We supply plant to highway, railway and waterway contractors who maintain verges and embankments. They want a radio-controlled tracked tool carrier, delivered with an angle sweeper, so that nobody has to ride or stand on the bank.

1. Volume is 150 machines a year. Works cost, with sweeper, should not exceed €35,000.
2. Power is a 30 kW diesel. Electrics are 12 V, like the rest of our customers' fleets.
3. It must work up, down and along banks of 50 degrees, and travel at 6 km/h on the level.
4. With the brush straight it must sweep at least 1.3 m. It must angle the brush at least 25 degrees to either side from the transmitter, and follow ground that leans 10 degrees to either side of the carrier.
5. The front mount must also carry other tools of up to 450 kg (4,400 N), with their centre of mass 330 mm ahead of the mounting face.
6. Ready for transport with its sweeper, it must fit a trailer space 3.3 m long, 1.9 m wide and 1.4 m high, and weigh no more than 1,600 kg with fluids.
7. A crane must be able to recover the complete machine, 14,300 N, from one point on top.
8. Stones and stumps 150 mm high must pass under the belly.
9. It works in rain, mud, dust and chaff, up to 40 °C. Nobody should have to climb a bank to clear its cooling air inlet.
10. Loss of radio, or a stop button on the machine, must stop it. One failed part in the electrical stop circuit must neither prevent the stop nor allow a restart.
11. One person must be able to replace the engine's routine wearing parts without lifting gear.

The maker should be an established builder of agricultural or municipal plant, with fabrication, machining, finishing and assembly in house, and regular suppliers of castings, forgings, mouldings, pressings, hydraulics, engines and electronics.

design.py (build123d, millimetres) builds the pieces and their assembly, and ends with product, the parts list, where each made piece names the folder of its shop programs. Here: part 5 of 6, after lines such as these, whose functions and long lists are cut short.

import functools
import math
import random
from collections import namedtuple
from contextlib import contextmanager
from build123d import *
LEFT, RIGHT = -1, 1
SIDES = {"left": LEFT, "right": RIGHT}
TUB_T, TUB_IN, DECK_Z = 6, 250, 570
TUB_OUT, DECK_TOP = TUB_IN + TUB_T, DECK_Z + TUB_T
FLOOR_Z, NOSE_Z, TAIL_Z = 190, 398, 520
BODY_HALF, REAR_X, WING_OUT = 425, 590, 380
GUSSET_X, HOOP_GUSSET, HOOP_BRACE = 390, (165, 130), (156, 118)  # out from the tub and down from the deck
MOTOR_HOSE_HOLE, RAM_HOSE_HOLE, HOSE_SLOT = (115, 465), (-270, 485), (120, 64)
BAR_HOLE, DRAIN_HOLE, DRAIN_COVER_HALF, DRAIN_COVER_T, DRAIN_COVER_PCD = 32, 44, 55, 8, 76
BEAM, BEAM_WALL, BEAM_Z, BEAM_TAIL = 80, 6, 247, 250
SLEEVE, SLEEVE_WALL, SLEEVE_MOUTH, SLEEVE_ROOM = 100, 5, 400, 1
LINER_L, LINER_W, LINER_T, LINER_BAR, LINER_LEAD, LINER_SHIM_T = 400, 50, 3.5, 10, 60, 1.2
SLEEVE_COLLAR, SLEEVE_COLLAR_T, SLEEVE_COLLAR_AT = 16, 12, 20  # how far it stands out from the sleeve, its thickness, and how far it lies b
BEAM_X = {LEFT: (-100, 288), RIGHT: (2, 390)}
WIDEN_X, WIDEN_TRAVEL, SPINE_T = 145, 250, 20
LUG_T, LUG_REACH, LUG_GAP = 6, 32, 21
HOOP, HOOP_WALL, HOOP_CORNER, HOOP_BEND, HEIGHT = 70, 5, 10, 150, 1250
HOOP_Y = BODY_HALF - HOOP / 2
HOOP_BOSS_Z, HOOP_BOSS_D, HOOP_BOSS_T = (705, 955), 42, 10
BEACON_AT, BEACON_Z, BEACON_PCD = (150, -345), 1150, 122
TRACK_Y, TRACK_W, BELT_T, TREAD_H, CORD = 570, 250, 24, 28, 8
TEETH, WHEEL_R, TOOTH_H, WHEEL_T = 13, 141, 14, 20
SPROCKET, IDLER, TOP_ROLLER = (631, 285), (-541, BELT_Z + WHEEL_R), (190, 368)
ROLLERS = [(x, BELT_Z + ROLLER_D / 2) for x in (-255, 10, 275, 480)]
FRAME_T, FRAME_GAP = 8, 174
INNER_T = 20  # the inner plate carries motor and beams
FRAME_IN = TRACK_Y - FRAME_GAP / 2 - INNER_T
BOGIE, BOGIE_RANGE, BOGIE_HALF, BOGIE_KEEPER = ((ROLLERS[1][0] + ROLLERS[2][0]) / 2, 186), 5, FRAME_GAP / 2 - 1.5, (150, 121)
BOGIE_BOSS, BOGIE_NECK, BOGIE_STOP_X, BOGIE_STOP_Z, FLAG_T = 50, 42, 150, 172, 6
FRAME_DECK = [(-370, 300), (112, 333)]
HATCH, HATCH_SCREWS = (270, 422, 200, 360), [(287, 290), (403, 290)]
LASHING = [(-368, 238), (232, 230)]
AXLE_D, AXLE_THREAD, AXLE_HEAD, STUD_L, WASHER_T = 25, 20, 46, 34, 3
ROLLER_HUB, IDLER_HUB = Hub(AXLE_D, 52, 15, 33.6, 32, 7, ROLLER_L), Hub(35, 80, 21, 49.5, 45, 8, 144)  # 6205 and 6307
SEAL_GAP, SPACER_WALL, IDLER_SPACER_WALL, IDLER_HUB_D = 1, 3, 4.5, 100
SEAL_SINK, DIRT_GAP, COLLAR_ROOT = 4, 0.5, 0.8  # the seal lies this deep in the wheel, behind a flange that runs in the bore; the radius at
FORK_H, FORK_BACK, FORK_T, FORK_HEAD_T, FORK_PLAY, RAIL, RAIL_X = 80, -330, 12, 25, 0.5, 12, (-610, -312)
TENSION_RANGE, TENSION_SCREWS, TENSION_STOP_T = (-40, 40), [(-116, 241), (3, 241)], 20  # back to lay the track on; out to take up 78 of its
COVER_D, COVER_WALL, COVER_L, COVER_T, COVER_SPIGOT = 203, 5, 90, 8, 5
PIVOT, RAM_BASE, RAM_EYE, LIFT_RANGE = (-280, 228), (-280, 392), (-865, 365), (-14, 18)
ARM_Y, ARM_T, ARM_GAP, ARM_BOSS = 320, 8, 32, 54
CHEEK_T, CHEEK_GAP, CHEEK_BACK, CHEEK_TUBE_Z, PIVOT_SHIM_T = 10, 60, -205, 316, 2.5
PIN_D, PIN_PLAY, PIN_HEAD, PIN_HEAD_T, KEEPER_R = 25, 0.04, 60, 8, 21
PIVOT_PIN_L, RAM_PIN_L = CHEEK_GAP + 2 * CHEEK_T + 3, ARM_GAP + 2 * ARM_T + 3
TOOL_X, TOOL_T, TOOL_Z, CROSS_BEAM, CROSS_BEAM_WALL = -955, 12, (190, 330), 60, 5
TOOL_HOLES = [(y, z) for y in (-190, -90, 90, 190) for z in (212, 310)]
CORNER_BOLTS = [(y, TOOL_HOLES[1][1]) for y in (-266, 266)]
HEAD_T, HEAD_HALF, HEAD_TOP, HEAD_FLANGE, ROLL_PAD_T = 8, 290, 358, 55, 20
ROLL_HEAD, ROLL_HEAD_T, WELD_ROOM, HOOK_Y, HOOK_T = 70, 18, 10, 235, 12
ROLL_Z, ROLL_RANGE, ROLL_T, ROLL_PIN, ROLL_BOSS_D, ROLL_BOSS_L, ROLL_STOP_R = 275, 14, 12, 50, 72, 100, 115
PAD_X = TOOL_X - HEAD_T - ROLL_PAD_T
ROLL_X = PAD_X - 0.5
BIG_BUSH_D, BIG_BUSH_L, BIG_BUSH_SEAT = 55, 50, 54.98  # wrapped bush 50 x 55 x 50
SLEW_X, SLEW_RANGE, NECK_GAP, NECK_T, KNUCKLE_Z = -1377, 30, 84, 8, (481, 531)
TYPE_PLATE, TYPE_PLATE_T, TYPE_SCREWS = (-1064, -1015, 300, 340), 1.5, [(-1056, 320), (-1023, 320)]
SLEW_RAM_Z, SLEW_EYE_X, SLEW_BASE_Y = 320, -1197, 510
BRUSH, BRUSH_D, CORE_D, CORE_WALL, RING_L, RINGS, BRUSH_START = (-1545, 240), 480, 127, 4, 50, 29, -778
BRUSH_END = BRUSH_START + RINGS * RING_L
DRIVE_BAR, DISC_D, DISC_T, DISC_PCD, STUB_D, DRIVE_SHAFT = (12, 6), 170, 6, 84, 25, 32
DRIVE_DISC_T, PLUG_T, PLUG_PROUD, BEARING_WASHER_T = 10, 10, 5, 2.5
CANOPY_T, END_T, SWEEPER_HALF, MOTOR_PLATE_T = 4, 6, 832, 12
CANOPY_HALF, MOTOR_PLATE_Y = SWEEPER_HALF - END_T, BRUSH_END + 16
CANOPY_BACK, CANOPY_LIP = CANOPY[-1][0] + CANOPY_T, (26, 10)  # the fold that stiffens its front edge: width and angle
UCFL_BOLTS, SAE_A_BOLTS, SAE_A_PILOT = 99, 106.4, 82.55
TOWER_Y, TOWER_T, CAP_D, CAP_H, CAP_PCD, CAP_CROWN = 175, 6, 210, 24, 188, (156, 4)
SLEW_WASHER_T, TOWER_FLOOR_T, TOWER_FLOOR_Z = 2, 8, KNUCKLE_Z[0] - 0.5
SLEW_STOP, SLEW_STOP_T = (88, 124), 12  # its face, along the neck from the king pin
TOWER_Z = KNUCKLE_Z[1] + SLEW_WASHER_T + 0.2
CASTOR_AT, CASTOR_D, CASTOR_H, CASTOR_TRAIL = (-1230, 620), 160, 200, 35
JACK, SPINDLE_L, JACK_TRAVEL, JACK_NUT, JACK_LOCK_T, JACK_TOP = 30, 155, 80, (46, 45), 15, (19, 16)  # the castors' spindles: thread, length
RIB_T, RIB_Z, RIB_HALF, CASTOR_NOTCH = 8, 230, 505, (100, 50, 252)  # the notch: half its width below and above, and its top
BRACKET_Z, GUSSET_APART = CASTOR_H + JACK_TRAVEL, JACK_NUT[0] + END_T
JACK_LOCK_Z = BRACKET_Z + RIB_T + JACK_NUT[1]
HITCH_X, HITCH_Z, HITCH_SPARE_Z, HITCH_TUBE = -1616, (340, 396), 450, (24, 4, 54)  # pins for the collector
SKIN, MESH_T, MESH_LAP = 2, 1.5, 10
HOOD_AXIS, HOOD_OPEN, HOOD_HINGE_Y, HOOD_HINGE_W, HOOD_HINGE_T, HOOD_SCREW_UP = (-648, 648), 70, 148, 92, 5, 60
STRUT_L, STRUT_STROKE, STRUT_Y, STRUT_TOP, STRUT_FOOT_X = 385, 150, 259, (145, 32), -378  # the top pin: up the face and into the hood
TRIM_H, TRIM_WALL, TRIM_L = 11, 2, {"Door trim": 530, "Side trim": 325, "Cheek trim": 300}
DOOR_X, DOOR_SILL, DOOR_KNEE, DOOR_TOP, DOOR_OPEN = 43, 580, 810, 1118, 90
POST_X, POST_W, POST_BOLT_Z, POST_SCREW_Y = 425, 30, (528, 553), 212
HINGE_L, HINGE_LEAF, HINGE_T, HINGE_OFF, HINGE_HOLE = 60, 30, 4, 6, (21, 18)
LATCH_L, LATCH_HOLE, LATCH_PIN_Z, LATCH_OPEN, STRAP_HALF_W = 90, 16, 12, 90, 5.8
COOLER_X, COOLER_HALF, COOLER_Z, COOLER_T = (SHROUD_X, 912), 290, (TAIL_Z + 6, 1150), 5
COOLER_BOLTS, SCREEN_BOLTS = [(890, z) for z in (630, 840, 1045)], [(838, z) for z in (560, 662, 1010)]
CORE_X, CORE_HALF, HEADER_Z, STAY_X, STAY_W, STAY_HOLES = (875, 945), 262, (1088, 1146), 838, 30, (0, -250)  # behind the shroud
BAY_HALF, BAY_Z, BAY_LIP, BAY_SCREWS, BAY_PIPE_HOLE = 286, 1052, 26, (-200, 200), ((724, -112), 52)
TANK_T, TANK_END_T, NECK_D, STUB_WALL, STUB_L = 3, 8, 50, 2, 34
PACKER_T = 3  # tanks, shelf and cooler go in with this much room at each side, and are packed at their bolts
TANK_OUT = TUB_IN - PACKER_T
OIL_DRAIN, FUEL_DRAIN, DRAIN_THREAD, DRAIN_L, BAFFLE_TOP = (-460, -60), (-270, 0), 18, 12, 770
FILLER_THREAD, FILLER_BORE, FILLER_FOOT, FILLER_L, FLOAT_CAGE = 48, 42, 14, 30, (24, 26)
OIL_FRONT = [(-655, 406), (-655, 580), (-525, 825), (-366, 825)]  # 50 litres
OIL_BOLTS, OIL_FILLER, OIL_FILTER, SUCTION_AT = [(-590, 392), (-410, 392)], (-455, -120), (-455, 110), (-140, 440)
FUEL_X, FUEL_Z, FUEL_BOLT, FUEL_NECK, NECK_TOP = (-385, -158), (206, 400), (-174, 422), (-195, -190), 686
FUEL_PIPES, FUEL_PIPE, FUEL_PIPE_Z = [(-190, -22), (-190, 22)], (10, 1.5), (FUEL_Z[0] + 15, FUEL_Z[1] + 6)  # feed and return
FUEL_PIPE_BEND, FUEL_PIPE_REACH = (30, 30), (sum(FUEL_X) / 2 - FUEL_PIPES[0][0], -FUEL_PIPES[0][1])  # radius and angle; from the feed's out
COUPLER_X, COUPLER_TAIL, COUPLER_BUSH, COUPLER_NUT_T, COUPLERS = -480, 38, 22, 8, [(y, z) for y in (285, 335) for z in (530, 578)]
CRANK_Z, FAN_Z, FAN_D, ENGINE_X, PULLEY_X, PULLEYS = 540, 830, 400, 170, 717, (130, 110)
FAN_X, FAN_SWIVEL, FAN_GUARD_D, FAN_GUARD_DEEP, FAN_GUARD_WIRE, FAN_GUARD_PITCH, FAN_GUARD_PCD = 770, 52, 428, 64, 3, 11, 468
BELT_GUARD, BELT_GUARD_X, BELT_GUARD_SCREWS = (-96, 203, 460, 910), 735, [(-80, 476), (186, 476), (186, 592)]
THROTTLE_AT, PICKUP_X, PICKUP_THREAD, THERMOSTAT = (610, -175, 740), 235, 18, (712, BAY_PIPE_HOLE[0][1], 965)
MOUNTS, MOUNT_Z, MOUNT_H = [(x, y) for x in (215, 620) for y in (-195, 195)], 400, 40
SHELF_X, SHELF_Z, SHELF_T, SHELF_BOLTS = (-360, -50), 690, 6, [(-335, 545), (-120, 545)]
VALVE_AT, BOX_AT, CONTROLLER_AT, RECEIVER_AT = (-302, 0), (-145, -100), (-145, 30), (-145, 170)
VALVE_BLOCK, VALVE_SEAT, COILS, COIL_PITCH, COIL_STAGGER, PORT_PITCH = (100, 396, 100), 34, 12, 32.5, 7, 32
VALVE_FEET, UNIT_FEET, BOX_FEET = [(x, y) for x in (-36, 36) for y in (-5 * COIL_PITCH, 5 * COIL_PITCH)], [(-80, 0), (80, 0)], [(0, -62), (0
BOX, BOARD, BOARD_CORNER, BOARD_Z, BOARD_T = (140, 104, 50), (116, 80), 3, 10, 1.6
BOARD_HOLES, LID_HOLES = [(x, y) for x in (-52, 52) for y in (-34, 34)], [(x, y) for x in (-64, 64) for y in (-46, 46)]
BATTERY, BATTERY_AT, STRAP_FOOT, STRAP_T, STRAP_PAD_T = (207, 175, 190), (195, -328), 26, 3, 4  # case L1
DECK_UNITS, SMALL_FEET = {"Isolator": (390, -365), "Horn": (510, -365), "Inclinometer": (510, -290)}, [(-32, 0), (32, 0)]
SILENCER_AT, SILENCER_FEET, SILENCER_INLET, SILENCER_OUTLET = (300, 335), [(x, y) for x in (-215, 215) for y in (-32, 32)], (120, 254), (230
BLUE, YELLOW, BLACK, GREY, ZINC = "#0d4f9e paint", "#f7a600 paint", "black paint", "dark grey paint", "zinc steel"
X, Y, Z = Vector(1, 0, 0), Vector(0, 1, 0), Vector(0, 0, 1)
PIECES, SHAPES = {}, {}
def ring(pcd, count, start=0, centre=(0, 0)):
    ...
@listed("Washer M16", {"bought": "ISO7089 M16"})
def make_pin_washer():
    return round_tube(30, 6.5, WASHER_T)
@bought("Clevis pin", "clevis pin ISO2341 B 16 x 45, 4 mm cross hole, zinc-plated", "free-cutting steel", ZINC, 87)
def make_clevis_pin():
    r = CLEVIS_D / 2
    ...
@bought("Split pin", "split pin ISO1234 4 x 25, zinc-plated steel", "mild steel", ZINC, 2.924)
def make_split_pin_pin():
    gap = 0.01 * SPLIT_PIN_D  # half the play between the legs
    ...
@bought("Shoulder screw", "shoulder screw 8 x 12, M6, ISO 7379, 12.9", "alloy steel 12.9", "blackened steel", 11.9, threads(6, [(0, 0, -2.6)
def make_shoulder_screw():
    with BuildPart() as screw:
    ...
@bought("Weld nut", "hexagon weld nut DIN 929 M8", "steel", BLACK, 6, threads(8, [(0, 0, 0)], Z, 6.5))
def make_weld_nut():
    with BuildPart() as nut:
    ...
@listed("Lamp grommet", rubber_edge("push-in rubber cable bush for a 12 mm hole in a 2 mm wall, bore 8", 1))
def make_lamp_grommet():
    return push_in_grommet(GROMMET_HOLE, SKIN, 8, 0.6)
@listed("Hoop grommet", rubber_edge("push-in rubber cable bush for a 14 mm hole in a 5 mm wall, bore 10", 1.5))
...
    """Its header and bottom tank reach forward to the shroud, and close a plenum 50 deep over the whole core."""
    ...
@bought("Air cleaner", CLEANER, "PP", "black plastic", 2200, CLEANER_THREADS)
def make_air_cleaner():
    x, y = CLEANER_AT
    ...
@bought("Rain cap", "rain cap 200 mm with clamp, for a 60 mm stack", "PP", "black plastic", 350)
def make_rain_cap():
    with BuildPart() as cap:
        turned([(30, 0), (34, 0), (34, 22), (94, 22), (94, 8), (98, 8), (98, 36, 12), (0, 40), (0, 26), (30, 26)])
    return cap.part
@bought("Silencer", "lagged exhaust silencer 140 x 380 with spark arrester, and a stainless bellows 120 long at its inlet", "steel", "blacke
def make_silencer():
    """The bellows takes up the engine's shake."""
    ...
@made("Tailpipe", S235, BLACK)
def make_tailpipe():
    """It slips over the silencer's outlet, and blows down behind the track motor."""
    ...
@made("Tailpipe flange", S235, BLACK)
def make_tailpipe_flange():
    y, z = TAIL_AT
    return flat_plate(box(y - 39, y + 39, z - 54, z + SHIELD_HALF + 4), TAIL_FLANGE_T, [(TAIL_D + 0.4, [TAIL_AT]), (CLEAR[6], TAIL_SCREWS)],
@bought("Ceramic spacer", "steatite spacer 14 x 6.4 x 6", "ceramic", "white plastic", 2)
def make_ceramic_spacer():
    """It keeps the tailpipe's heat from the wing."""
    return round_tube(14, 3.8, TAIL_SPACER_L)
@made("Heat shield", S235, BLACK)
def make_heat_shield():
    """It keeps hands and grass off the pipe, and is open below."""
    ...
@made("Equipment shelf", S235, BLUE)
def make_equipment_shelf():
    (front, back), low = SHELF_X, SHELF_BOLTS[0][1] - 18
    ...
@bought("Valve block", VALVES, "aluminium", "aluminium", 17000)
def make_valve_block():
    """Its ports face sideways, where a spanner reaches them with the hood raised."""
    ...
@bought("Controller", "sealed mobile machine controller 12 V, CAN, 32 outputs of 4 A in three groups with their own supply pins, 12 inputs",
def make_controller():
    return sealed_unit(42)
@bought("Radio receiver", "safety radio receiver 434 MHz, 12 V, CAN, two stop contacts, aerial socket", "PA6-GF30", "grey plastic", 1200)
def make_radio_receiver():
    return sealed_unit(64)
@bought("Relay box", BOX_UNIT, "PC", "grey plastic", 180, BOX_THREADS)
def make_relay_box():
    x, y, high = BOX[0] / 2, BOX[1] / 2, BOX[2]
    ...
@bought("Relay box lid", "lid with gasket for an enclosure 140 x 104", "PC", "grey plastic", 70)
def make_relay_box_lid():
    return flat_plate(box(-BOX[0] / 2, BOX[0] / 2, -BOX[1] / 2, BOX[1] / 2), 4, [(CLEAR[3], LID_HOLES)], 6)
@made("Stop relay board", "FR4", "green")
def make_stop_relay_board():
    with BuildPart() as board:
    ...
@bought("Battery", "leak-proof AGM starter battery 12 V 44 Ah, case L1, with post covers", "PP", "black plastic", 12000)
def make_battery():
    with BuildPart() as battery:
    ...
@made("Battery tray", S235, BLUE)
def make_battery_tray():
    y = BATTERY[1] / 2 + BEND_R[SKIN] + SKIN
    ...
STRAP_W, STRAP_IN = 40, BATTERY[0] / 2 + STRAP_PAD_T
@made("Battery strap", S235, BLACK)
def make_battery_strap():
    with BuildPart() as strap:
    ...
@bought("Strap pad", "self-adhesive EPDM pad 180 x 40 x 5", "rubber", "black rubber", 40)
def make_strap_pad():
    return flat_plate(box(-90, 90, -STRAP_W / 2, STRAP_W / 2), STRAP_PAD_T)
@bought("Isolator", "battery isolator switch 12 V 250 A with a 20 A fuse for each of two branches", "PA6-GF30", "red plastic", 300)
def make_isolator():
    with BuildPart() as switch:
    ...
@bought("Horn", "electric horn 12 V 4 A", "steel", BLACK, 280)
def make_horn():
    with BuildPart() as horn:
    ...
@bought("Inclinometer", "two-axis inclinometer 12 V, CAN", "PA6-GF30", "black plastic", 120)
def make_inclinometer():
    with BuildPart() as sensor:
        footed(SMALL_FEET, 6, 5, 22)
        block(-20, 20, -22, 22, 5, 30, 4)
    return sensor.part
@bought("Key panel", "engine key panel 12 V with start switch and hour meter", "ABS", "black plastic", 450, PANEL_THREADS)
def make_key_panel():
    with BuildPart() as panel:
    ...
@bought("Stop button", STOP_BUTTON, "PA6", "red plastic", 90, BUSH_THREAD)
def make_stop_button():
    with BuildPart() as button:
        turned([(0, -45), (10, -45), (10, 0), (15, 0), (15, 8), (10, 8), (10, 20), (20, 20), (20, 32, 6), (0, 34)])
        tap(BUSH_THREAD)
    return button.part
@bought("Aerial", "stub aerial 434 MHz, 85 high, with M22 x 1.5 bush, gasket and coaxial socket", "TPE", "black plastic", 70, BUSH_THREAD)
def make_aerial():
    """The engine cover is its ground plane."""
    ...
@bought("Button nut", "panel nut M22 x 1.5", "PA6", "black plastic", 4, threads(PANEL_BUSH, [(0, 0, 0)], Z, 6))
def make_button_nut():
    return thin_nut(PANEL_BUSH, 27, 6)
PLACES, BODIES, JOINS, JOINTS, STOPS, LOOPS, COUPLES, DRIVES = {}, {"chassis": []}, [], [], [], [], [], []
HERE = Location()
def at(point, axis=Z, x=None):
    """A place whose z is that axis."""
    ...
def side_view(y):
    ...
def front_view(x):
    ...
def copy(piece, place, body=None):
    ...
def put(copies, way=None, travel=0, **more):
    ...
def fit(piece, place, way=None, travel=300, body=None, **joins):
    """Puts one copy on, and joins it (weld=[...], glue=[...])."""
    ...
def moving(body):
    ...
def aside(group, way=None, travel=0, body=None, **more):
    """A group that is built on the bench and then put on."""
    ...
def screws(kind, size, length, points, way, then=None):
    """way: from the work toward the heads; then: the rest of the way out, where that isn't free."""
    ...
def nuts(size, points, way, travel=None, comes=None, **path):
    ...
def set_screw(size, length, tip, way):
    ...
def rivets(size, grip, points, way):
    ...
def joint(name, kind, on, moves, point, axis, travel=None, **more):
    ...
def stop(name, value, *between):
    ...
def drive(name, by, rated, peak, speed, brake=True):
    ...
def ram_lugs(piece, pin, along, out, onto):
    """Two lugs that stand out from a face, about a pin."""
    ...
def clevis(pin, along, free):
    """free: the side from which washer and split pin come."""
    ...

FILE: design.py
def weld_chassis():
    floor = fit("Tub floor", HERE)
    walls = {s: fit("Tub side", side_view(s * (TUB_IN + TUB_T / 2)), Y * s, weld=[floor]) for s in SIDES.values()}
    fit("Nose lip", Pos(0, 0, NOSE_Z + TUB_T / 2), Z, weld=walls.values())
    mouths = [at((x, s * SLEEVE_MOUTH, BEAM_Z), Y * -s, Z) for s in SIDES.values() for x in BEAM_X[s]]
    sleeves = [fit("Beam sleeve", mouth, -mouth.z_axis.direction, 700, weld=walls.values()) for mouth in mouths]
    for mouth, sleeve in zip(mouths, sleeves):
        fit("Sleeve collar", mouth * Pos(-SLEEVE_ROOM / 2, 0, SLEEVE_COLLAR_AT + SLEEVE_COLLAR_T / 2), -mouth.z_axis.direction, 60, weld=[sleeve])
    spine = fit("Ram spine", side_view(0), Z, 400, weld=[floor, *sleeves[1:3]])
    for s in SIDES.values():
        ram_lugs("Ram lug", (WIDEN_X, s * (SPINE_T / 2 + LUG_REACH), BEAM_Z), X, Y * s, spine)
    for x, y in MOUNTS:
        s = RIGHT if y > 0 else LEFT
        fit("Engine bracket", at((x, s * TUB_IN, MOUNT_Z), Z, X * -s), Z, weld=[walls[s]])
    decks = {}
    for word, s in SIDES.items():
        web = fit("Cheek web", at((CHEEK_BACK + CHEEK_T / 2, s * TUB_OUT, 0), X * s, Y * s), Y * s, weld=[walls[s]])
        tube = fit("Cheek tube", at((CHEEK_BACK - HOOP / 2, s * TUB_OUT, CHEEK_TUBE_Z), Y * s), Y * s, weld=[walls[s], web])
        for way in (-1, 1):
            fit("Lift cheek", side_view(s * (ARM_Y + way * (CHEEK_GAP + CHEEK_T) / 2)), Y * s, weld=[web, tube])
        gussets = [fit(piece, at((x, s * TUB_OUT, DECK_Z), X * s, Y * s), Y * s, weld=[walls[s]]) for piece, x in (("Hoop gusset", -HOOP_GUSSET_X), ("Hoop gusset", HOOP_GUSSET_X), ("Deck gusset", GUSSET_X))]
        rise = Vector(0, s * HOOP_BRACE[0], HOOP_BRACE[1])
        gussets.append(fit("Hoop brace", at((0, s * TUB_OUT, DECK_Z - rise.Z), rise.cross(X) * s, rise) * Pos(0, 0, TUB_T / 2), Y * s, weld=[walls[s], *gussets[:2]]))
        decks[s] = fit(f"{word.title()} deck", Pos(0, 0, DECK_Z + TUB_T / 2), Z, weld=[walls[s], *gussets])
        wing = fit("Door wing" if s == LEFT else "Exhaust wing", at((REAR_X - TUB_T / 2, 0, 0), X * s, Y * s), Z, weld=[decks[s]])
        fit("Grille ledge", side_view(s * (COOLER_HALF - TUB_T / 2)), X, 60, weld=[wing])
    fit("Battery tray", Pos(*BATTERY_AT, DECK_TOP), Z, 50, weld=[decks[LEFT]])
    hoop = fit("Hoop", HERE, Z, weld=decks.values())
    for s in SIDES.values():
        fit("Hoop doubler", at((-(HOOP + HOOP_WALL) / 2, s * (HOOP_Y - HOOP_BEND), HEIGHT - HOOP / 2 - HOOP_BEND), X * s, Y * s), -X, 40, weld=[hoop])
        for z in HOOP_BOSS_Z:
            fit("Hoop boss", at((0, s * (BODY_HALF + HOOP_BOSS_T / 2), z), Y), Y * s, 40, weld=[hoop])
    fit("Beacon bracket", Pos(0, 0, BEACON_Z + TUB_T / 2), X, 100, weld=[hoop])
    base = fit("Cooler base", Pos(0, 0, TAIL_Z + TUB_T / 2), Z, weld=walls.values())
    frame = fit("Cooler frame", HERE, Z, weld=[base, *walls.values()])
    stay = fit("Fan stay", front_view(STAY_X + COOLER_T / 2), X, 120, weld=[frame])
    fit("Cooler top", Pos(0, 0, COOLER_Z[1] + COOLER_T / 2), Z, weld=[frame])
    for mouth, sleeve in zip(mouths, sleeves):
        inward = mouth.z_axis.direction
        for wall in (-Z, -X, X, Z):
            seat = at(mouth.position + wall * (SLEEVE / 2 - SLEEVE_WALL - LINER_SHIM_T - LINER_T), wall, inward)
            with aside(f"liner {len(PLACES.get('Sleeve liner', ())) + 1}", path=[list(wall * -LINER_BAR), list(inward * -(LINER_L + 10))]):
                fit("Sleeve liner", seat, press=[sleeve])
                fit("Liner shim", seat * Pos(0, 0, LINER_T + LINER_SHIM_T / 2), wall, 20)
    for s, wall in walls.items():
        for x, z in (MOTOR_HOSE_HOLE, RAM_HOSE_HOLE):
            fit("Slot trim", at((x, s * (TUB_IN + TUB_T / 2), z), Y), Y * -s, 20, snap=[wall])
    for point, way in HOOP_WIRE_HOLES:
        fit("Hoop grommet", at(point, -way), -way, 12, snap=[hoop])
    for y in STAY_HOLES:
        fit("Hoop grommet", at((STAY_X + COOLER_T, y, FAN_Z), X), X, 12, snap=[stay])


def wheel_bearings(seat, wheel, fixed, collar_name):
    """Two bearings with their spacer, seals and collars, in a wheel whose middle is at seat."""
    hub, plate = COLLARS[collar_name]
    rings, seal, between = ("Idler", "Idler seal", "Idler spacer") if hub == IDLER_HUB else ("Bearing", "Roller seal", "Bearing spacer")
    for way in (-1, 1):
        out = seat.z_axis.direction * way
        end = at(seat.position + out * (hub.length / 2), -out)
        place = end * Pos(0, 0, SEAL_SINK + hub.seal + SEAL_GAP)
        outer, _ = put([copy(f"{rings} outer ring", place), copy(f"{rings} inner ring", place, fixed)], out, 50)
        JOINS.append([outer, wheel, "press"])
        fit(seal, end * Pos(0, 0, SEAL_SINK), out, 20, press=[wheel])
        fit(collar_name, at(seat.position + out * plate, -out), out, 30, fixed)
        if way < 0:
            fit(between, end * Pos(0, 0, bearing_depth(hub)), -out, hub.length, fixed)


def roller(word, s, k, fixed, way):
    """Puts the k-th roller between the plates of that body."""
    (x, z), name = [*ROLLERS, TOP_ROLLER][k - 1], f"{word} roller {k}"
    seat = at((x, s * TRACK_Y, z), Y * s)
    with aside(name, way, 180, name):
        wheel_bearings(seat, fit("Track roller", seat), fixed, "Long collar" if (x, z) in FRAME_AXLES else "Short collar")
    joint(name, "hinge", fixed, name, seat.position, -Y)
    return seat


def roller_axle(piece, seat, inner, outer):
    """inner, outer: from the roller's middle to the faces under head and washer."""
    out = seat.z_axis.direction
    fit(piece, seat * Pos(0, 0, -inner), -out, inner + outer + 36)
    fit("Washer M20", seat * Pos(0, 0, outer), out, 40)
    nuts(20, [seat.position + out * (outer + WASHER_T)], out)


def bogie(word, s, frame, stops):
    """The two middle rollers rock on one pin, and share their load."""
    name, out, pivot = f"{word} bogie", Y * s, Vector(BOGIE[0], s * TRACK_Y, BOGIE[1])
    with aside(name, -Z, 200, name):
        carrier = fit("Roller carrier", side_view(s * (TRACK_Y - BOGIE_HALF + FRAME_T / 2)))
        with aside(f"{name} boss", out, 40):
            boss = fit("Bogie boss", at(pivot, out))
            for way in (-Y, Y):
                fit("Pivot bush", at(pivot + way * BOGIE_BOSS_HALF, -way), way, 40, press=[boss])
        seats = [roller(word, s, k, name, out) for k in (2, 3)]
        fit("Roller carrier", side_view(s * (TRACK_Y + BOGIE_HALF - FRAME_T / 2)), out, 40)
        for seat in seats:
            roller_axle("Short axle", seat, BOGIE_HALF, BOGIE_HALF)
    down = Vector(BOGIE_KEEPER[0] - BOGIE[0], 0, BOGIE_KEEPER[1] - BOGIE[1])
    head = at(pivot + out * (FRAME_GAP / 2 + FRAME_T + FLAG_T), -out, down)
    with aside(f"{name} pin", out, BOGIE_PIN_L + 5):
        pin = fit("Bogie pin", head)
        fit("Pin flag", head * Pos(0, 0, FLAG_T / 2), -out, BOGIE_PIN_L + 5, weld=[pin])
    screws("ISO7380", 8, 12, [head.position + down], out)
    joint(name, "hinge", frame, name, pivot, Y, (-BOGIE_RANGE, BOGIE_RANGE), holds_by="load")
    for value, block_copy in zip((BOGIE_RANGE, -BOGIE_RANGE), stops):
        stop(name, value, carrier, block_copy)


def weld_track_frame(word, s):
    y, out = s * TRACK_Y, Y * s
    inner = fit("Inner plate", side_view(y - s * (FRAME_GAP + INNER_T) / 2))

    def line_plate(plate, way):
        for up in (-1, 1):
            fit("Fork rail", at((RAIL_X[0], y + way * s * (FRAME_GAP - RAIL) / 2, IDLER[1] + up * ((FORK_H + RAIL) / 2 + FORK_PLAY)), X), out * -way, 100, weld=[plate])
        return [fit("Bogie stop", Pos(BOGIE[0] + along, 0, BOGIE_STOP_Z) * side_view(y + way * s * (FRAME_GAP - BOGIE_STOP[2]) / 2), out * -way, 100, weld=[plate]) for along in (-BOGIE_STOP_X, BOGIE_STOP_X)]

    stops = line_plate(inner, -1)
    ram_lugs("Ram lug", (WIDEN_X, s * (FRAME_IN - LUG_REACH), BEAM_Z), X, -out, inner)
    for x in BEAM_X[s]:
        fit("Slide beam", at((x, s * FRAME_IN, BEAM_Z), -out), -out, 100, weld=[inner])
    slope = Vector(FRAME_DECK[1][0] - FRAME_DECK[0][0], 0, FRAME_DECK[1][1] - FRAME_DECK[0][1])
    ties = [fit("Frame deck", at((FRAME_DECK[0][0], y, FRAME_DECK[0][1]), slope.cross(Y), slope), out, weld=[inner]), fit("Frame bulkhead", Pos(0, y, 0) * front_view(418), out, weld=[inner]),
            fit("Tensioner stop", Pos(0, y, 0) * front_view(TENSIONER_BACK + TENSION_STOP_T / 2), out, weld=[inner])]
    face = y + s * (FRAME_GAP / 2 + FRAME_T)
    with aside(f"{word} outer plate", out, 100):
        outer = fit("Outer plate", side_view(face - s * FRAME_T / 2))
        line_plate(outer, 1)
        fit("Tensioner pad", side_view(y + s * (FRAME_GAP - RAIL) / 2), -out, 100, weld=[outer])
        for x, z in LASHING:
            saddle, _ = put([copy(piece, at((x, face, z), out, X * -s)) for piece in ("Lashing saddle", "Lashing ring")], out, 60)
            JOINS.append([saddle, outer, "weld"])
    JOINS.extend([outer, tie, "weld"] for tie in ties)
    return stops


def track_unit(word, s):
    y, out, frame, fork = s * TRACK_Y, Y * s, f"{word} frame", f"{word} fork"
    face, ram = y + s * (FRAME_GAP / 2 + FRAME_T), at((WIDEN_X, s * (SPINE_T / 2 + LUG_REACH), BEAM_Z), Z, out)
    drive(f"{word} widening", put([copy("Widening barrel", ram), copy("Widening rod", ram, frame)], out, 480), 8800, 14500, 150)
    joint(f"{word} widening", "slide", "chassis", frame, (BEAM_X[s][0], s * SLEEVE_MOUTH, BEAM_Z), out, (0, WIDEN_TRAVEL))
    clevis(ram.position, -X, Z)
    with aside(f"{word} track unit", out, FRAME_IN + BEAM_TAIL, frame):
        stops = weld_track_frame(word, s)
        with aside(f"{word} idler and tensioner", -X, 720, fork):
            head = fit("Fork head", Pos(0, y, IDLER[1]) * front_view(FORK_BACK - FORK_HEAD_T / 2))
            for way in (-1, 1):
                fit("Fork leg", Pos(IDLER[0], 0, IDLER[1]) * side_view(y + way * (FORK_HALF - FORK_T / 2)), -X, 60, weld=[head])
            drive(f"{word} tension", put([copy("Tensioner barrel", Pos(0, y, 0), frame), copy("Tensioner rod", Pos(0, y, 0))], X, 60), 7800, 31000, 20)  # 25 bar from the charge pump; the accumulator gives at the peak
            nuts(16, [(FORK_BACK - FORK_HEAD_T, y, IDLER[1])], -X)
            angle = math.radians(tooth_angle(0))
            seat = at((IDLER[0], y, IDLER[1]), out, (math.cos(angle), 0, math.sin(angle)))
            with aside(f"{word} idler", -X, 250, f"{word} idler"):
                hub = fit("Idler hub", seat)
                idler = fit("Idler disc", seat, out, 100, weld=[hub])
                wheel_bearings(seat, hub, fork, "Idler collar")
            fit("Idler axle", seat * Pos(0, 0, -IDLER_HALF), -out, FRAME_GAP + 5)
            fit("Idler nut", seat * Pos(0, 0, IDLER_HALF), out, 20)
        fit("Tension cover", side_view(face + s * SKIN / 2), out, 30)
        screws("ISO4017", 10, 40, [(x, face + s * SKIN, z) for x, z in TENSION_SCREWS], out)
        joint(f"{word} tension", "slide", frame, fork, seat.position, -X, TENSION_RANGE)
        joint(f"{word} idler", "hinge", fork, f"{word} idler", seat.position, -Y)
        for k, way in ((1, -Z), (4, -Z), (5, Z)):
            roller_axle("Long axle", roller(word, s, k, frame, way), FRAME_GAP / 2 + INNER_T, FRAME_GAP / 2 + FRAME_T)
        bogie(word, s, frame, stops)
        fit("Frame hatch", side_view(face + s * SKIN / 2), out, 30)
        screws("ISO7380", 8, 10, [(x, face + s * SKIN, z) for x, z in HATCH_SCREWS], out)
        angle, wheel = math.radians(tooth_angle(2)), f"{word} sprocket"
        flange = at((SPROCKET[0], s * FRAME_IN, SPROCKET[1]), out, -Z)
        hub = at(flange.position, out, (math.cos(angle), 0, math.sin(angle)))
        on = lambda place, points, z: [(place * Pos(px, py, z)).position for px, py in points]
        drive(f"{word} track", put([copy("Track motor case", flange), copy("Track motor hub", hub, wheel)], -out, 130), 1400, 2100, 750)
        screws("ISO4762", 12, 30, on(flange, MOTOR_BOLTS, -14), -out)
        with moving(wheel):
            sprocket = fit("Sprocket", hub * Pos(0, 0, HUB_FACE + WHEEL_T / 2), out, 150)
            screws("ISO4017", 14, 40, on(hub, HUB_BOLTS, HUB_FACE + WHEEL_T), out)
            rim = HUB_FACE + WHEEL_T + COVER_L
            with aside(f"{word} motor cover", out, 60):
                drum = fit("Cover drum", hub * Pos(0, 0, rim - COVER_L))
                lid = fit("Cover disc", hub * Pos(0, 0, rim), out, 30, weld=[drum])
                fit("Cover boss", hub * Pos(0, 0, rim + COVER_T + TUB_T / 2), out, 30, weld=[lid])
            screws("ISO4017", 10, 110, on(hub, COVER_SCREWS, rim + COVER_T), out)
            PIECES["Bolt M10x110"]["finish"] = BLUE  # their heads are painted with the cover
        joint(f"{word} track", "hinge", frame, wheel, (SPROCKET[0], y, SPROCKET[1]), -Y)
    with moving(frame):
        clevis((WIDEN_X, s * (FRAME_IN - LUG_REACH), BEAM_Z), -X, -Z)
        track, = put([copy("Rubber track", side_view(y))], in_place="wound")  # it is endless, is levered on with the idler drawn back, and runs round with the teeth
    COUPLES.append({"follows": f"{word} idler", "drive": f"{word} track", "between": [idler, sprocket], "belt": track})


def power_pack():
    for x, y in MOUNTS:
        fit("Engine mount", Pos(x, y, MOUNT_Z), Z, 200)
        nuts(10, [(x, y, MOUNT_Z - TUB_T)], -Z, path=[[0, 0, -25], [0, -math.copysign(90, y), 0], [0, 0, 400]])
    with aside("power pack", path=[[0, 0, 142], [-200, 0, 0], [0, 66, 0], [-1500, 0, 0]]):
        engine, crank, pulley_copy = put([copy("Engine", HERE), copy("Crankshaft", HERE, "crank"), copy("Fan pulley", HERE, "fan")])
        belt, = put([copy("Fan belt", HERE)], in_place="wound")  # it is endless, and is slipped over the pulleys
        fit("Speed pickup", at(PICKUP_AT, PICKUP_WAY), PICKUP_WAY, 45)
        with moving("fan"):
            fit("Cooling fan", at((FAN_X, 0, FAN_Z), X), X, 60)
            screws("ISO4762", 8, 20, [(FAN_X + 6, y, FAN_Z + z) for y, z in ring(56, 4, 45)], X)
        fit("Pump plate", at((ENGINE_X, 0, CRANK_Z), X), -X, 60)
        screws("ISO4017", 10, 30, [(PUMP_X, y, CRANK_Z + z) for y, z in BELL_BOLTS], -X)
        put([copy("Pump stack", HERE), copy("Pump shaft", HERE, "crank")], -X, 80)
        screws("ISO4017", 12, 30, [(PUMP_X - 16, y, CRANK_Z + z) for y, z in PUMP_BOLTS], -X)
    feet = [(x, y, MOUNT_Z + MOUNT_H + FOOT_T) for x, y in MOUNTS]
    nuts(10, feet[:2], Z, 600)
    for foot, s in zip(feet[2:], SIDES.values()):
        nuts(10, [foot], Z, path=[[0, 0, 30], [0, s * 35, 0], [0, 0, 600]])
    put([copy("Throttle actuator", at(THROTTLE_AT, -Y))], path=[[0, -20, 0], [0, 0, 600]])
    screws("ISO4762", 6, 20, [screw - Y * 8 for screw in THROTTLE_SCREWS], -Y)
    joint("engine", "hinge", "chassis", "crank", (BLOCK_X[0], 0, CRANK_Z), X)
    joint("fan", "hinge", "chassis", "fan", (BLOCK_X[1], 0, FAN_Z), X)
    drive("engine", (engine, crank), 104, 112, 16500, False)
    COUPLES.append({"follows": "fan", "drive": "engine", "between": [pulley_copy, crank], "belt": belt})
    put([copy("Belt guard", HERE)], path=[[42, 0, 0], [0, 0, -250]])
    screws("ISO4017", 6, 12, [(BELT_GUARD_X + SKIN, y, z) for y, z in BELT_GUARD_SCREWS], X)
    for word, s in SIDES.items():
        fit(f"{word.title()} belt screen", HERE, Y * s, 320)
        screws("ISO4017", 6, 12, [screw + Y * (s * SKIN) for screw in rim_screws(s)], Y * s)
        fit("Fan guard half", at((COOLER_X[0], 0, FAN_Z), -X, Y * s), Y * s, 320)
        screws("ISO4762", 5, 8, [(COOLER_X[0] - FAN_GUARD_WIRE, y, z) for y, z in FAN_GUARD_SCREWS if y * s > 0], -X, Y * (s * 320))
    fit("Hoop grommet", at((COOLER_X[0], STAY_HOLES[1], FAN_Z), -X), -X, 12, snap=["Cooler frame-1"])
    with aside("bay screen", Z, 150):
        mesh = fit("Bay screen", HERE)
        for point in BAY_NUTS:
            fit("Weld nut", at(point - BAY_SLOPE.z_dir * SKIN, -BAY_SLOPE.z_dir), -BAY_SLOPE.z_dir, 20, weld=[mesh])
    screws("ISO7380", 5, 8, [(COOLER_X[0] - SKIN, y, BAY_SCREW_Z) for y in BAY_SCREWS], -X)
    fit("Cooler", HERE, X, 150)
    for s in SIDES.values():
        screws("ISO4017", 8, 20, [(x, s * COOLER_HALF, z) for x, z in COOLER_BOLTS], Y * s)
        put([copy("Packer", at((x, s * (COOLER_IN + PACKER_T / 2), z), Y, Z)) for x, z in COOLER_BOLTS], X, 80)


def packed_bolts(size, length, points):
    """Through both sides of the tub, each over its packer."""
    for s in SIDES.values():
        bolts = [(x, s * TUB_OUT, z) for x, z in points]
        screws("ISO4017", size, length, bolts, Y * s)
        put([copy("Packer", Pos(x, 0, z) * side_view(s * (TUB_IN - PACKER_T / 2))) for x, z in points], Z, 200)


def tanks():
    def weld_tank(first, second, end, drain, baffle=None, pipes=()):
        a = fit(first, HERE)
        inner = [fit(baffle, side_view(0), X, 100, weld=[a])] if baffle else []
        for pipe in pipes:  # each is welded all round from inside, while the tank is open
            fit("Fuel pipe", at((*pipe, FUEL_PIPE_Z[1]), Z, Vector(FUEL_PIPE_REACH)), -Z, 20, weld=[a])
        b = fit(second, HERE, Vector(1, 0, -1).normalized(), 100, weld=[a, *inner])
        ends = [fit(end, side_view(s * (TANK_OUT - TANK_END_T / 2)), Y * s, 50, weld=[a, b]) for s in SIDES.values()]
        fit("Drain boss", at(drain, -Z), -Z, 30, weld=[b])
        fit("Drain plug", at(Vector(drain) - Z * DRAIN_L, -Z), -Z, 20)
        return a, b, ends

    with aside("fuel tank", Z, 450):
        top, _, _ = weld_tank("Fuel tank top", "Fuel tank bottom", "Fuel tank end", (*FUEL_DRAIN, FUEL_Z[0]), pipes=FUEL_PIPES)
        neck = fit("Fuel neck", Pos(*FUEL_NECK, FUEL_Z[1] - 10), Z, 50, weld=[top])
        fit("Filler neck", Pos(*FUEL_NECK, NECK_TOP), Z, 50, weld=[neck])
        for pipe in FUEL_PIPES:
            fit("Fuel union", Pos(*pipe, FUEL_Z[1]), Z, 50, weld=[top])
    packed_bolts(8, 20, [FUEL_BOLT])
    cover = at((*FUEL_DRAIN, FLOOR_Z), -Z)
    fit("Drain cover", cover * Pos(0, 0, DRAIN_COVER_T / 2), -Z, 30)
    screws("ISO10642", 8, 16, [(cover * Pos(x, y, DRAIN_COVER_T)).position for x, y in DRAIN_SCREWS], -Z)
    power_pack()
    high = OIL_FRONT[-1][1]
    with aside("oil tank", Z, 450):
        front, back, ends = weld_tank("Oil tank front", "Oil tank back", "Oil tank end", (*OIL_DRAIN, OIL_BACK[1][1]), "Oil baffle")
        fit("Filler neck", Pos(*OIL_FILLER, high), Z, 50, weld=[front])
        fit("Filter flange", Pos(*OIL_FILTER, high + FILTER_FLANGE_T / 2), Z, 50, weld=[front])
        fit("Suction stub", at((OIL_BACK[0][0], *SUCTION_AT), X), X, 50, weld=[back])
        fit("Coupler plate", front_view(COUPLER_X), Y, 50, weld=[ends[1]])
        for s, end in zip(SIDES.values(), ends):
            fit("Strut pad", Pos(strut_foot()[0], 0, strut_foot()[1]) * side_view(s * (TANK_OUT + STRUT_Y) / 2), Y * s, 30, weld=[end])
        for y in (s * HOOD_HINGE_Y + way * (HOOD_HINGE_W / 2 - HOOD_HINGE_T - 0.5 - ARM_T / 2) for s in SIDES.values() for way in (-1, 1)):
            fit("Hinge lug", side_view(y), -X, 60, weld=[front])
        fit("Nose plate", HERE, -X, 60, glue=[front])  # coated apart, and bonded on
        put([copy("Hose coupler", at((COUPLER_X - 5, y, z), -X)) for y, z in COUPLERS], -X, 50)
        put([copy("Coupler nut", at((COUPLER_X + 5, y, z), X)) for y, z in COUPLERS], X, COUPLER_TAIL)
        valve = put([copy("Suction valve", Pos(SHUT_OFF_AT)), copy("Suction lever", Pos(SHUT_OFF_AT + BALL_AT), "suction lever")], X, 30)
        fit("Return filter", Pos(*OIL_FILTER, high + FILTER_FLANGE_T), Z, 200)
        screws("ISO4762", 8, 16, [(OIL_FILTER[0] + x, OIL_FILTER[1] + y, high + FILTER_FLANGE_T + 8) for x, y in FILTER_FEET], Z)
        fit("Tank cap", Pos(*OIL_FILLER, high + FILLER_L), Z, 30)
    packed_bolts(8, 20, OIL_BOLTS)
    joint("suction valve", "hinge", "chassis", "suction lever", SHUT_OFF_AT + BALL_AT, -Z, (0, 90), holds_by=valve[::-1])
    for value in (0, 90):
        stop("suction valve", value, *valve[::-1])


def screwed_down(piece, centre, z, feet, size, length, foot):
    name = fit(piece, Pos(*centre, z), Z, 150)
    screws("ISO4762", size, length, [(centre[0] + x, centre[1] + y, z + foot) for x, y in feet], Z)
    return name


def equipment():
    fit("Equipment shelf", HERE, Z, 300)
    packed_bolts(6, 16, SHELF_BOLTS)
    for s in SIDES.values():
        fit("Cover post", at((POST_X, 0, 0), Z, X * s), Z, 650)
        screws("ISO4017", 6, 12, [(POST_X, s * TUB_OUT, z) for z in POST_BOLT_Z], Y * s)
    fit("Tank cap", Pos(*FUEL_NECK, NECK_TOP + FILLER_L), Z, 30)
    fit("Valve block", Pos(*VALVE_AT, SHELF_Z), Z, 150)
    screws("ISO4762", 8, 40, [(VALVE_AT[0] + x, VALVE_AT[1] + y, SHELF_Z + VALVE_SEAT) for x, y in VALVE_FEET], Z, Z * 100)
    screwed_down("Controller", CONTROLLER_AT, SHELF_Z, UNIT_FEET, 6, 12, 5)
    screwed_down("Radio receiver", RECEIVER_AT, SHELF_Z, UNIT_FEET, 6, 12, 5)
    screwed_down("Relay box", BOX_AT, SHELF_Z, BOX_FEET, 6, 10, 3)
    fit("Stop relay board", Pos(*BOX_AT, SHELF_Z + BOARD_Z), Z, 60)
    screws("ISO7045", 3, 8, [(BOX_AT[0] + x, BOX_AT[1] + y, SHELF_Z + BOARD_Z + BOARD_T) for x, y in BOARD_HOLES], Z)
    fit("Relay box lid", Pos(*BOX_AT, SHELF_Z + BOX[2] + 2), Z, 30)
    screws("ISO7045", 3, 12, [(BOX_AT[0] + x, BOX_AT[1] + y, SHELF_Z + BOX[2] + 4) for x, y in LID_HOLES], Z)
    fit("Battery", Pos(*BATTERY_AT, DECK_TOP + SKIN), Z, 40)
    with aside("battery strap", Z, 230):
        strap = fit("Battery strap", Pos(*BATTERY_AT, DECK_TOP))
        fit("Strap pad", Pos(*BATTERY_AT, DECK_TOP + SKIN + BATTERY[2] + STRAP_PAD_T / 2), -Z, 30, glue=[strap])
        for way in (-1, 1):
            fit("Strap pad", at((BATTERY_AT[0] + way * (STRAP_IN - STRAP_PAD_T / 2), BATTERY_AT[1], DECK_TOP + BATTERY[2] / 2 + 3), X, Z), X * -way, 30, glue=[strap])
    screws("ISO4762", 6, 10, [(BATTERY_AT[0] + x, BATTERY_AT[1], DECK_TOP + STRAP_T) for x in STRAP_BOLTS], Z)
    for piece, centre in DECK_UNITS.items():
        screwed_down(piece, centre, DECK_TOP, SMALL_FEET, 6, 12, 5)
    screwed_down("Silencer", SILENCER_AT, DECK_TOP, SILENCER_FEET, 6, 10, 4)
    put([copy(piece, Pos(*BEACON_AT, BEACON_Z + TUB_T)) for piece in ("Beacon base", "Beacon lens")], Z, 100)
    screws("ISO4762", 5, 12, [(x, y, BEACON_Z + TUB_T + 6) for x, y in BEACON_SCREWS], Z)


def flanged(piece, point, out, keeper):
    fit(piece, at(point, -out, keeper), out, PIVOT_PIN_L + 8)
    screws("ISO4762", 8, 16, [Vector(point) + keeper * KEEPER_R + out * PIN_HEAD_T], out)


def lift_ram_seat(s):
    reach = Vector(RAM_EYE[0] - RAM_BASE[0], 0, RAM_EYE[1] - RAM_BASE[1])
    return at((RAM_BASE[0], s * ARM_Y, RAM_BASE[1]), Y.cross(reach), reach)

def lift():
    with aside("lift frame", -X, 750, "lift frame"):
        plate = fit("Tool plate", front_view(TOOL_X + TOOL_T / 2))
        beam = fit("Cross beam", at((TOOL_X + TOOL_T + CROSS_BEAM / 2, ARM_GAP / 2 + ARM_T - ARM_Y, sum(TOOL_Z) / 2 + 1), Y), X, 100, weld=[plate])
        for s in SIDES.values():
            slope = Vector(ARM_CAP[1][0] - ARM_CAP[0][0], 0, ARM_CAP[1][1] - ARM_CAP[0][1])
            arms = [fit("Lift arm", side_view(s * (ARM_Y - (ARM_GAP + ARM_T) / 2)), Y * s, 100, weld=[plate, beam])]
            cap = fit("Arm cap", at((ARM_CAP[0][0], s * ARM_Y, ARM_CAP[0][1]), slope.cross(Y), slope), Y * s, 100, weld=arms)
            arms.append(fit("Lift arm", side_view(s * (ARM_Y + (ARM_GAP + ARM_T) / 2)), Y * s, 100, weld=[plate, cap]))
            fit("Arm boss", at((PIVOT[0], s * ARM_Y - ARM_BOSS / 2, PIVOT[1]), Y), Y * s, 100, weld=arms)
        for k, s in enumerate(SIDES.values(), 1):
            for way in (-1, 1):
                fit("Pivot bush", at((PIVOT[0], s * ARM_Y + way * ARM_BOSS / 2, PIVOT[1]), Y * -way), Y * way, 40, press=[f"Arm boss-{k}"])
    joint("lift", "hinge", "chassis", "lift frame", (PIVOT[0], 0, PIVOT[1]), Y, LIFT_RANGE)
    reach = Vector(RAM_EYE[0] - RAM_BASE[0], 0, RAM_EYE[1] - RAM_BASE[1])
    for word, s in SIDES.items():
        out, cheek = Y * s, s * (ARM_Y + CHEEK_GAP / 2 + CHEEK_T)
        put([copy("Pivot shim", at((PIVOT[0], s * ARM_Y + way * CHEEK_GAP / 2, PIVOT[1]), Y * -way)) for way in (-1, 1)], -Z, 80)
        flanged("Pivot pin", (PIVOT[0], cheek, PIVOT[1]), out, X)
        base = lift_ram_seat(s)
        *ram, _ = put([copy("Lift barrel", base, f"{word} lift barrel"), copy("Lift rod", base * Pos(reach.length - LIFT_CLOSED, 0, 0), f"{word} lift rod"), copy("Lift pipe", base, f"{word} lift barrel")], Vector(-1, 0, 0.9).normalized(), 70)
        put([copy("Ram collar", at((RAM_BASE[0], s * ARM_Y + way * CHEEK_GAP / 2, RAM_BASE[1]), Y * -way)) for way in (-1, 1)], Z, 80)
        flanged("Pivot pin", (RAM_BASE[0], cheek, RAM_BASE[1]), out, X)
        with moving("lift frame"):
            flanged("Ram pin", (RAM_EYE[0], s * (ARM_Y - ARM_GAP / 2 - ARM_T), RAM_EYE[1]), -out, -Z)
        eye = (RAM_EYE[0], s * ARM_Y, RAM_EYE[1])
        joint(f"{word} ram swing", "hinge", "chassis", f"{word} lift barrel", base.position, Y)
        joint(f"{word} ram stroke", "slide", f"{word} lift barrel", f"{word} lift rod", eye, reach.normalized(), (round(LIFT_CLOSED - reach.length), round(LIFT_CLOSED + LIFT_STROKE - reach.length)))
        LOOPS.append({"between": [f"{word} lift rod", "lift frame"], "at": list(eye), "axis": list(Y)})
    drive("lift", ram, 6200, 7200, 20)


def brush():
    seat = at((BRUSH[0], BRUSH_START, BRUSH[1]), Y)
    length = BRUSH_END - BRUSH_START
    with aside("brush", -Z, 520, "brush"):
        core = fit("Brush core", seat * Pos(0, 0, PLUG_PROUD))
        for way in (-1, 1):
            fit("Drive bar", seat * Pos(way * (CORE_D + DRIVE_BAR[1]) / 2, 0, PLUG_T), X * way, 40, weld=[core])
        fit("Drive disc", seat * Pos(0, 0, length + DRIVE_DISC_T / 2), Y, 40, weld=[core])
        with aside("core plug", -Y, 40):
            plug = fit("Core plug", seat * Pos(0, 0, PLUG_T / 2), weld=[core])
            fit("Stub shaft", at(seat.position, -Y), -Y, 40, weld=[plug])
        for k in range(RINGS):  # each ring is turned from the last
            fit("Brush ring", seat * Pos(0, 0, length - (k + 0.5) * RING_L) * Rot(180 * (k % 3 == 1), 0, 180 * (k % 2)) * Pos(0, 0, -RING_L / 2), -Y, length - k * RING_L + 50)
        fit("End disc", seat * Pos(0, 0, -DISC_T / 2), -Y, 60)
        screws("ISO4017", 8, 16, [(seat * Pos(x, y, -DISC_T)).position for x, y in DISC_SCREWS], -Y)
        bearing = at((BRUSH[0], -CANOPY_HALF, BRUSH[1]), Y)
        put([copy("Brush bearing housing", bearing, "sweeper"), copy("Brush bearing outer ring", bearing, "sweeper"), copy("Brush bearing inner ring", bearing)], -Y, 50)  # its two grub screws lock it to the stub
    put([copy("Washer M14", at((x, UCFL_G - CANOPY_HALF, z), Y)) for x, z in BEARING_BOLTS], -Z, 60)
    nuts(14, [(x, UCFL_G + BEARING_WASHER_T - CANOPY_HALF, z) for x, z in BEARING_BOLTS], Y, 60, -Z)
    screws("ISO4017", 14, 40, [(x, -SWEEPER_HALF, z) for x, z in BEARING_BOLTS], -Y)
    flange = at((BRUSH[0], MOTOR_PLATE_Y + MOTOR_PLATE_T, BRUSH[1]), -Y)
    with aside("brush motor", Y, 220, "brush"):
        drive("brush", put([copy("Brush motor case", flange, "sweeper"), copy("Brush motor shaft", flange)]), 450, 600, 1500, False)
        hub = flange * Pos(0, 0, DRIVE_HUB_AT)
        fit("Drive hub", hub, -Y, 60)
        set_screw(8, 10, (hub * Pos(KEY_TOP, 0, SET_SCREW_AT)).position, X)
    screws("ISO4762", 12, 30, [(flange * Pos(x, y, -16)).position for x, y in ring(SAE_A_BOLTS, 2)], Y)
    joint("brush", "hinge", "sweeper", "brush", (BRUSH[0], 0, BRUSH[1]), Y)


SLEW_EYE, SLEW_BASE = Vector(SLEW_EYE_X, NECK_GAP / 2 + NECK_T + LUG_REACH, SLEW_RAM_Z), Vector(CANOPY_BACK + LUG_REACH, SLEW_BASE_Y, SLEW_RAM_Z)


def slew_ram_seat():
    return at(SLEW_BASE, Z.cross(SLEW_EYE - SLEW_BASE), SLEW_EYE - SLEW_BASE)


def sweeper():
    roll = at((ROLL_X, 0, ROLL_Z), -X)
    with moving("lift frame"):
        with aside("headstock", path=[[0, 0, 100], [-150, 0, 0]]):
            head = fit("Headstock", HERE)
            pad = fit("Roll pad", front_view(PAD_X + ROLL_PAD_T / 2), -X, 40, weld=[head])
            fit("Roll pin", at((PAD_X + ROLL_PAD_T, 0, ROLL_Z), -X), X, 180, weld=[pad])
            for s in SIDES.values():
                fit("Headstock hook", side_view(s * HOOK_Y), X, 60, weld=[head])
            stops = screws("ISO4762", 12, 20, [(PAD_X, y, z) for y, z in ROLL_STOPS], -X)
        for high, away in ((TOOL_HOLES[0][1], -Z), (TOOL_HOLES[1][1], X)):
            screws("ISO4017", 12, 40, [(TOOL_X + TOOL_T, y, z) for y, z in TOOL_HOLES if z == high], X, away * 100)
        screws("ISO4017", 12, 40, [(TOOL_X - HEAD_T, y, z) for y, z in CORNER_BOLTS], -X)
        nuts(12, [(TOOL_X + TOOL_T, y, z) for y, z in CORNER_BOLTS], X, path=[[25, 0, 0], [100, 0, 0]])
    eye, base = SLEW_EYE, SLEW_BASE
    with aside("neck", -X, 160, "neck"):
        plate = fit("Roll plate", roll * Pos(0, 0, ROLL_T / 2))
        boss = fit("Roll boss", roll, -X, 60, weld=[plate])
        near = fit("Neck plate", side_view(-(NECK_GAP + NECK_T) / 2), -Y, 100, weld=[plate])
        knuckle = fit("Slew knuckle", Pos(SLEW_X, 0, KNUCKLE_Z[0]), Y, 100, weld=[near])
        back = fit("Neck back", HERE, Y, 100, weld=[near, plate, knuckle])
        (x0, z0), (x1, z1) = NECK_BELLY
        slope = Vector(x1 - x0, 0, z1 - z0)
        belly = fit("Neck belly", at((x0, 0, z0), slope.cross(Y), slope) * Pos(0, 0, -NECK_T / 2), Y, 100, weld=[near, knuckle])
        far = fit("Neck plate", side_view((NECK_GAP + NECK_T) / 2), Y, 100, weld=[plate, knuckle, back, belly])
        ram_lugs("Ram lug", eye, Z, Y, far)
        for k in (1, 0):
            fit("Large bush", roll * Pos(0, 0, k * BIG_BUSH_L), X, ROLL_BOSS_L + 10, press=[boss])
        fit("Large bush", Pos(SLEW_X, 0, (sum(KNUCKLE_Z) - BIG_BUSH_L) / 2), Z, 60, press=[knuckle])
        fit("Slew washer", Pos(SLEW_X, 0, KNUCKLE_Z[1]), Z, 20)
        fit("Type plate", side_view(-NECK_GAP / 2 - NECK_T - TYPE_PLATE_T / 2), -Y, 20)
        screws("ISO7380", 5, 8, [(x, -NECK_GAP / 2 - NECK_T - TYPE_PLATE_T, z) for x, z in TYPE_SCREWS], -Y)
    with moving("lift frame"):
        shoulder_x = PAD_X - ROLL_BOSS_L - 1
        fit("Thrust washer", at((shoulder_x - TUB_T / 2, 0, ROLL_Z), X), -X, 60)
        nuts(20, [(shoulder_x - TUB_T, 0, ROLL_Z)], -X)
    joint("tool roll", "hinge", "lift frame", "neck", roll.position, X, (-ROLL_RANGE, ROLL_RANGE), holds_by="load")
    for value in (-ROLL_RANGE, ROLL_RANGE):
        stop("tool roll", value, plate, stops[0])
    with aside("sweeper", -X, 300, "sweeper"):
        canopy = fit("Canopy", HERE)
        fit("Motor plate", side_view(MOTOR_PLATE_Y + MOTOR_PLATE_T / 2), Vector(-1, 0, -1).normalized(), weld=[canopy])
        for piece, s in (("Bearing end plate", LEFT), ("Motor end plate", RIGHT)):
            fit(piece, side_view(s * (CANOPY_HALF + END_T / 2)), Y * s, 50, weld=[canopy])
        floor = fit("Tower floor", Pos(SLEW_X, 0, TOWER_FLOOR_Z - TOWER_FLOOR_T / 2), Z, 100, weld=[canopy])
        walls = [fit("Tower side", side_view(s * (TOWER_Y + TOWER_T / 2)), Z, 100, weld=[canopy, floor]) for s in SIDES.values()]
        blocks = [fit("Slew stop", at((SLEW_X, 0, TOWER_FLOOR_Z + SLEW_STOP_T / 2), Z * s), Z, 100, weld=[floor, wall]) for s, wall in zip(SIDES.values(), walls)]
        fit("Tower top", HERE, Z, 100, weld=[canopy, *walls])
        fit("Lifting lug", side_view(TOWER_Y + 1.5 * TOWER_T), Y, 50, weld=walls[1:])
        ram_lugs("Canopy lug", base, Z, X, canopy)
        fit("Back rib", Pos(0, 0, RIB_Z + RIB_T / 2), X, 60, weld=[canopy])
        for y in (s * CASTOR_AT[1] for s in SIDES.values()):
            bracket = fit("Castor bracket", Pos(0, y, BRACKET_Z + RIB_T / 2), X, 60, weld=[canopy])
            nut = fit("Jack nut", Pos(CASTOR_AT[0], y, BRACKET_Z + RIB_T), Z, 60, weld=[bracket])
            for way in (-1, 1):
                fit("Castor gusset", side_view(y + way * GUSSET_APART / 2), X, 100, weld=[canopy, bracket, nut])
        eye_plate = fit("Hose eye", side_view(HOSE_EYE[1]), Z, 100, weld=[canopy])
        fit("Canopy grommet", at(Vector(HOSE_EYE) - Y * (CANOPY_T / 2), -Y), -Y, 12, snap=[eye_plate])
        fit("Canopy grommet", at((CANOPY_BACK, *CANOPY_HOSE_HOLE), X), X, 12, snap=[canopy])
        brush()
        for word, s in SIDES.items():
            stem = Pos(CASTOR_AT[0], s * CASTOR_AT[1], 0)
            hub = at((CASTOR_AT[0] + CASTOR_TRAIL, s * CASTOR_AT[1], CASTOR_D / 2), Y)
            put([copy("Castor head", stem), copy("Castor fork", stem, f"{word} castor"), copy("Castor wheel", hub, f"{word} wheel")], -Z, SPINDLE_L + 20)
            fit("Jack lock nut", stem * Pos(0, 0, JACK_LOCK_Z), Z, 60)
            joint(f"{word} castor", "hinge", "sweeper", f"{word} castor", stem.position + Z * CASTOR_H, Z)
            joint(f"{word} wheel", "hinge", f"{word} castor", f"{word} wheel", hub.position, -Y)
            with aside(f"{word} hitch", Y * s, 40):
                hitch = fit("Hitch plate", side_view(s * (SWEEPER_HALF + 2.5)))
                fit("Hitch barrel", Pos(HITCH_X - 46, s * (SWEEPER_HALF + 2.5), HITCH_Z[0] - 14), -X, 30, weld=[hitch])
            screws("ISO4017", 8, 25, [(x, s * (SWEEPER_HALF + 5), z) for x, z in HITCH_BOLTS], Y * s)
            nuts(8, [(x, s * CANOPY_HALF, z) for x, z in HITCH_BOLTS], Y * -s, path=[[0, -s * 16, 0], [-200, 0, 0]])
    with moving("sweeper"):
        top = TOWER_Z + TOWER_T
        fit("King pin", at((SLEW_X, 0, top), -Z), Z, 90)
        fit("Pivot cap", Pos(SLEW_X, 0, top), Z, 30)
        screws("ISO7380", 6, 30, [(SLEW_X + x, y, top + CAP_H) for x, y in CAP_SCREWS], Z)
        reach, seat = eye - base, slew_ram_seat()
        ram = put([copy("Slew barrel", seat, "slew barrel"), copy("Slew rod", seat * Pos(reach.length - SLEW_CLOSED, 0, 0), "slew rod")], X, 90)
    for body, pin in (("slew barrel", base), ("slew rod", eye)):
        with moving(body):
            clevis(pin, Z, X)
    joint("slew", "hinge", "neck", "sweeper", (SLEW_X, 0, KNUCKLE_Z[0]), Z, (-SLEW_RANGE, SLEW_RANGE))
    stop("slew", SLEW_RANGE, blocks[0], near)
    stop("slew", -SLEW_RANGE, blocks[1], far)
    joint("slew ram swing", "hinge", "sweeper", "slew barrel", base, Z)
    joint("slew ram stroke", "slide", "slew barrel", "slew rod", eye, reach.normalized(), (round(SLEW_CLOSED - reach.length), round(SLEW_CLOSED + SLEW_STROKE - reach.length)))
    LOOPS.append({"between": ["slew rod", "neck"], "at": list(eye), "axis": list(Z)})
    drive("slew", ram, 320, 900, 30)  # the shock valves let the sweeper give way to a knock either way, as far as its stops


def bond_screen(name, s, onto, then=()):
    """Screens are coated apart and bonded behind their windows."""
    plane = WINDOWS[name][0].offset(-MESH_T / 2)
    flip = lambda v: Vector(v.X, s * v.Y, v.Z)
    mesh = copy(name, at(flip(plane.origin), flip(plane.z_dir) * s, flip(plane.x_dir)))
    put([mesh], path=[list(flip(plane.z_dir) * -(30 if then else 8)), *then])
    JOINS.append([mesh, onto, "glue"])


def trim_edge(name, start, end, plane, s, onto):
    """Pushes a trim onto a cover's lower edge, which is given on the right side."""
    flip = lambda v: Vector(v.X, s * v.Y, v.Z)
    along = (Vector(end) - Vector(start)).normalized()
    up = along.cross(plane.z_dir)
    up *= math.copysign(1, up.Z)
    fit(name, at(flip(Vector(start) + along * 6 + plane.z_dir * (SKIN / 2)), flip(up), flip(along)), -flip(up), TRIM_H + 2, clamp=[onto])


def latch_points(place, x, z):
    return [(place * Pos(x, y, z)).position for y in (-LATCH_HOLE, LATCH_HOLE)]


def latch_keeper(place):
    keeper = fit("Latch keeper", place, place.z_axis.direction, 30)
    rivets(5, 4, latch_points(place, LATCH_L, 2), place.z_axis.direction)
    return keeper


def latch(name, place, keeper):
    out = place.z_axis.direction
    anchor, strap = put([copy("Latch anchor", place), copy("Latch strap", place, name)], out, 40)
    screws("ISO7380", 5, 8, latch_points(place, 0, 2), out)
    joint(name, "hinge", "chassis", name, (place * Pos(0, 0, LATCH_PIN_Z)).position, -place.y_axis.direction, (0, LATCH_OPEN), holds_by=[strap, keeper])
    stop(name, 0, strap, keeper)
    stop(name, LATCH_OPEN, strap, anchor)


def hinge_points(places, way):
    return [(place * Pos(way * HINGE_HOLE[0], HINGE_OFF - HINGE_T, z)).position for place in places for z in (-HINGE_HOLE[1], HINGE_HOLE[1])]


def rivet_hinges(places, out):
    for place in places:
        leaves = put([copy("Hinge fixed leaf", place, "chassis"), copy("Hinge moving leaf", place)], out, 30)
    rivets(6, 6, hinge_points(places, 1), out)
    return leaves


def hang(name, places, out, leaves, shut):
    screws("ISO7380", 5, 10, hinge_points(places, -1), out)
    joint(name, "hinge", "chassis", name, places[0].position, -places[0].z_axis.direction, (0, DOOR_OPEN), after={f"{name} latch": LATCH_OPEN}, holds_by="hand")
    stop(name, DOOR_OPEN, *leaves)
    stop(name, 0, *shut)


def gas_spring(word, s, face):
    out, tube, rod = Y * s, f"{word} strut tube", f"{word} strut rod"
    top, foot = (Vector(x, s * (STRUT_Y + 6), z) for x, z in (in_hood(*STRUT_TOP), strut_foot()))
    reach, seat = foot - top, at(top, Y, foot - top)
    fit("Strut lug", side_view(s * (STRUT_Y - ARM_T / 2)), -FACE.z_dir, 60, weld=[face])
    strut = put([copy("Strut tube", seat, tube), copy("Strut rod", seat * Pos(reach.length - STRUT_L, 0, 0), rod)], reach.normalized(), 100)
    fit("Shoulder screw", at(top - out * 6, out), out, 25)
    joint(f"{word} strut swing", "hinge", "hood", tube, top, Y)
    joint(f"{word} strut stroke", "slide", tube, rod, foot, reach.normalized(), (round(STRUT_L - STRUT_STROKE - reach.length, 1), round(STRUT_L - reach.length, 2)))
    LOOPS.append({"between": [rod, "chassis"], "at": list(foot), "axis": list(Y)})
    return strut
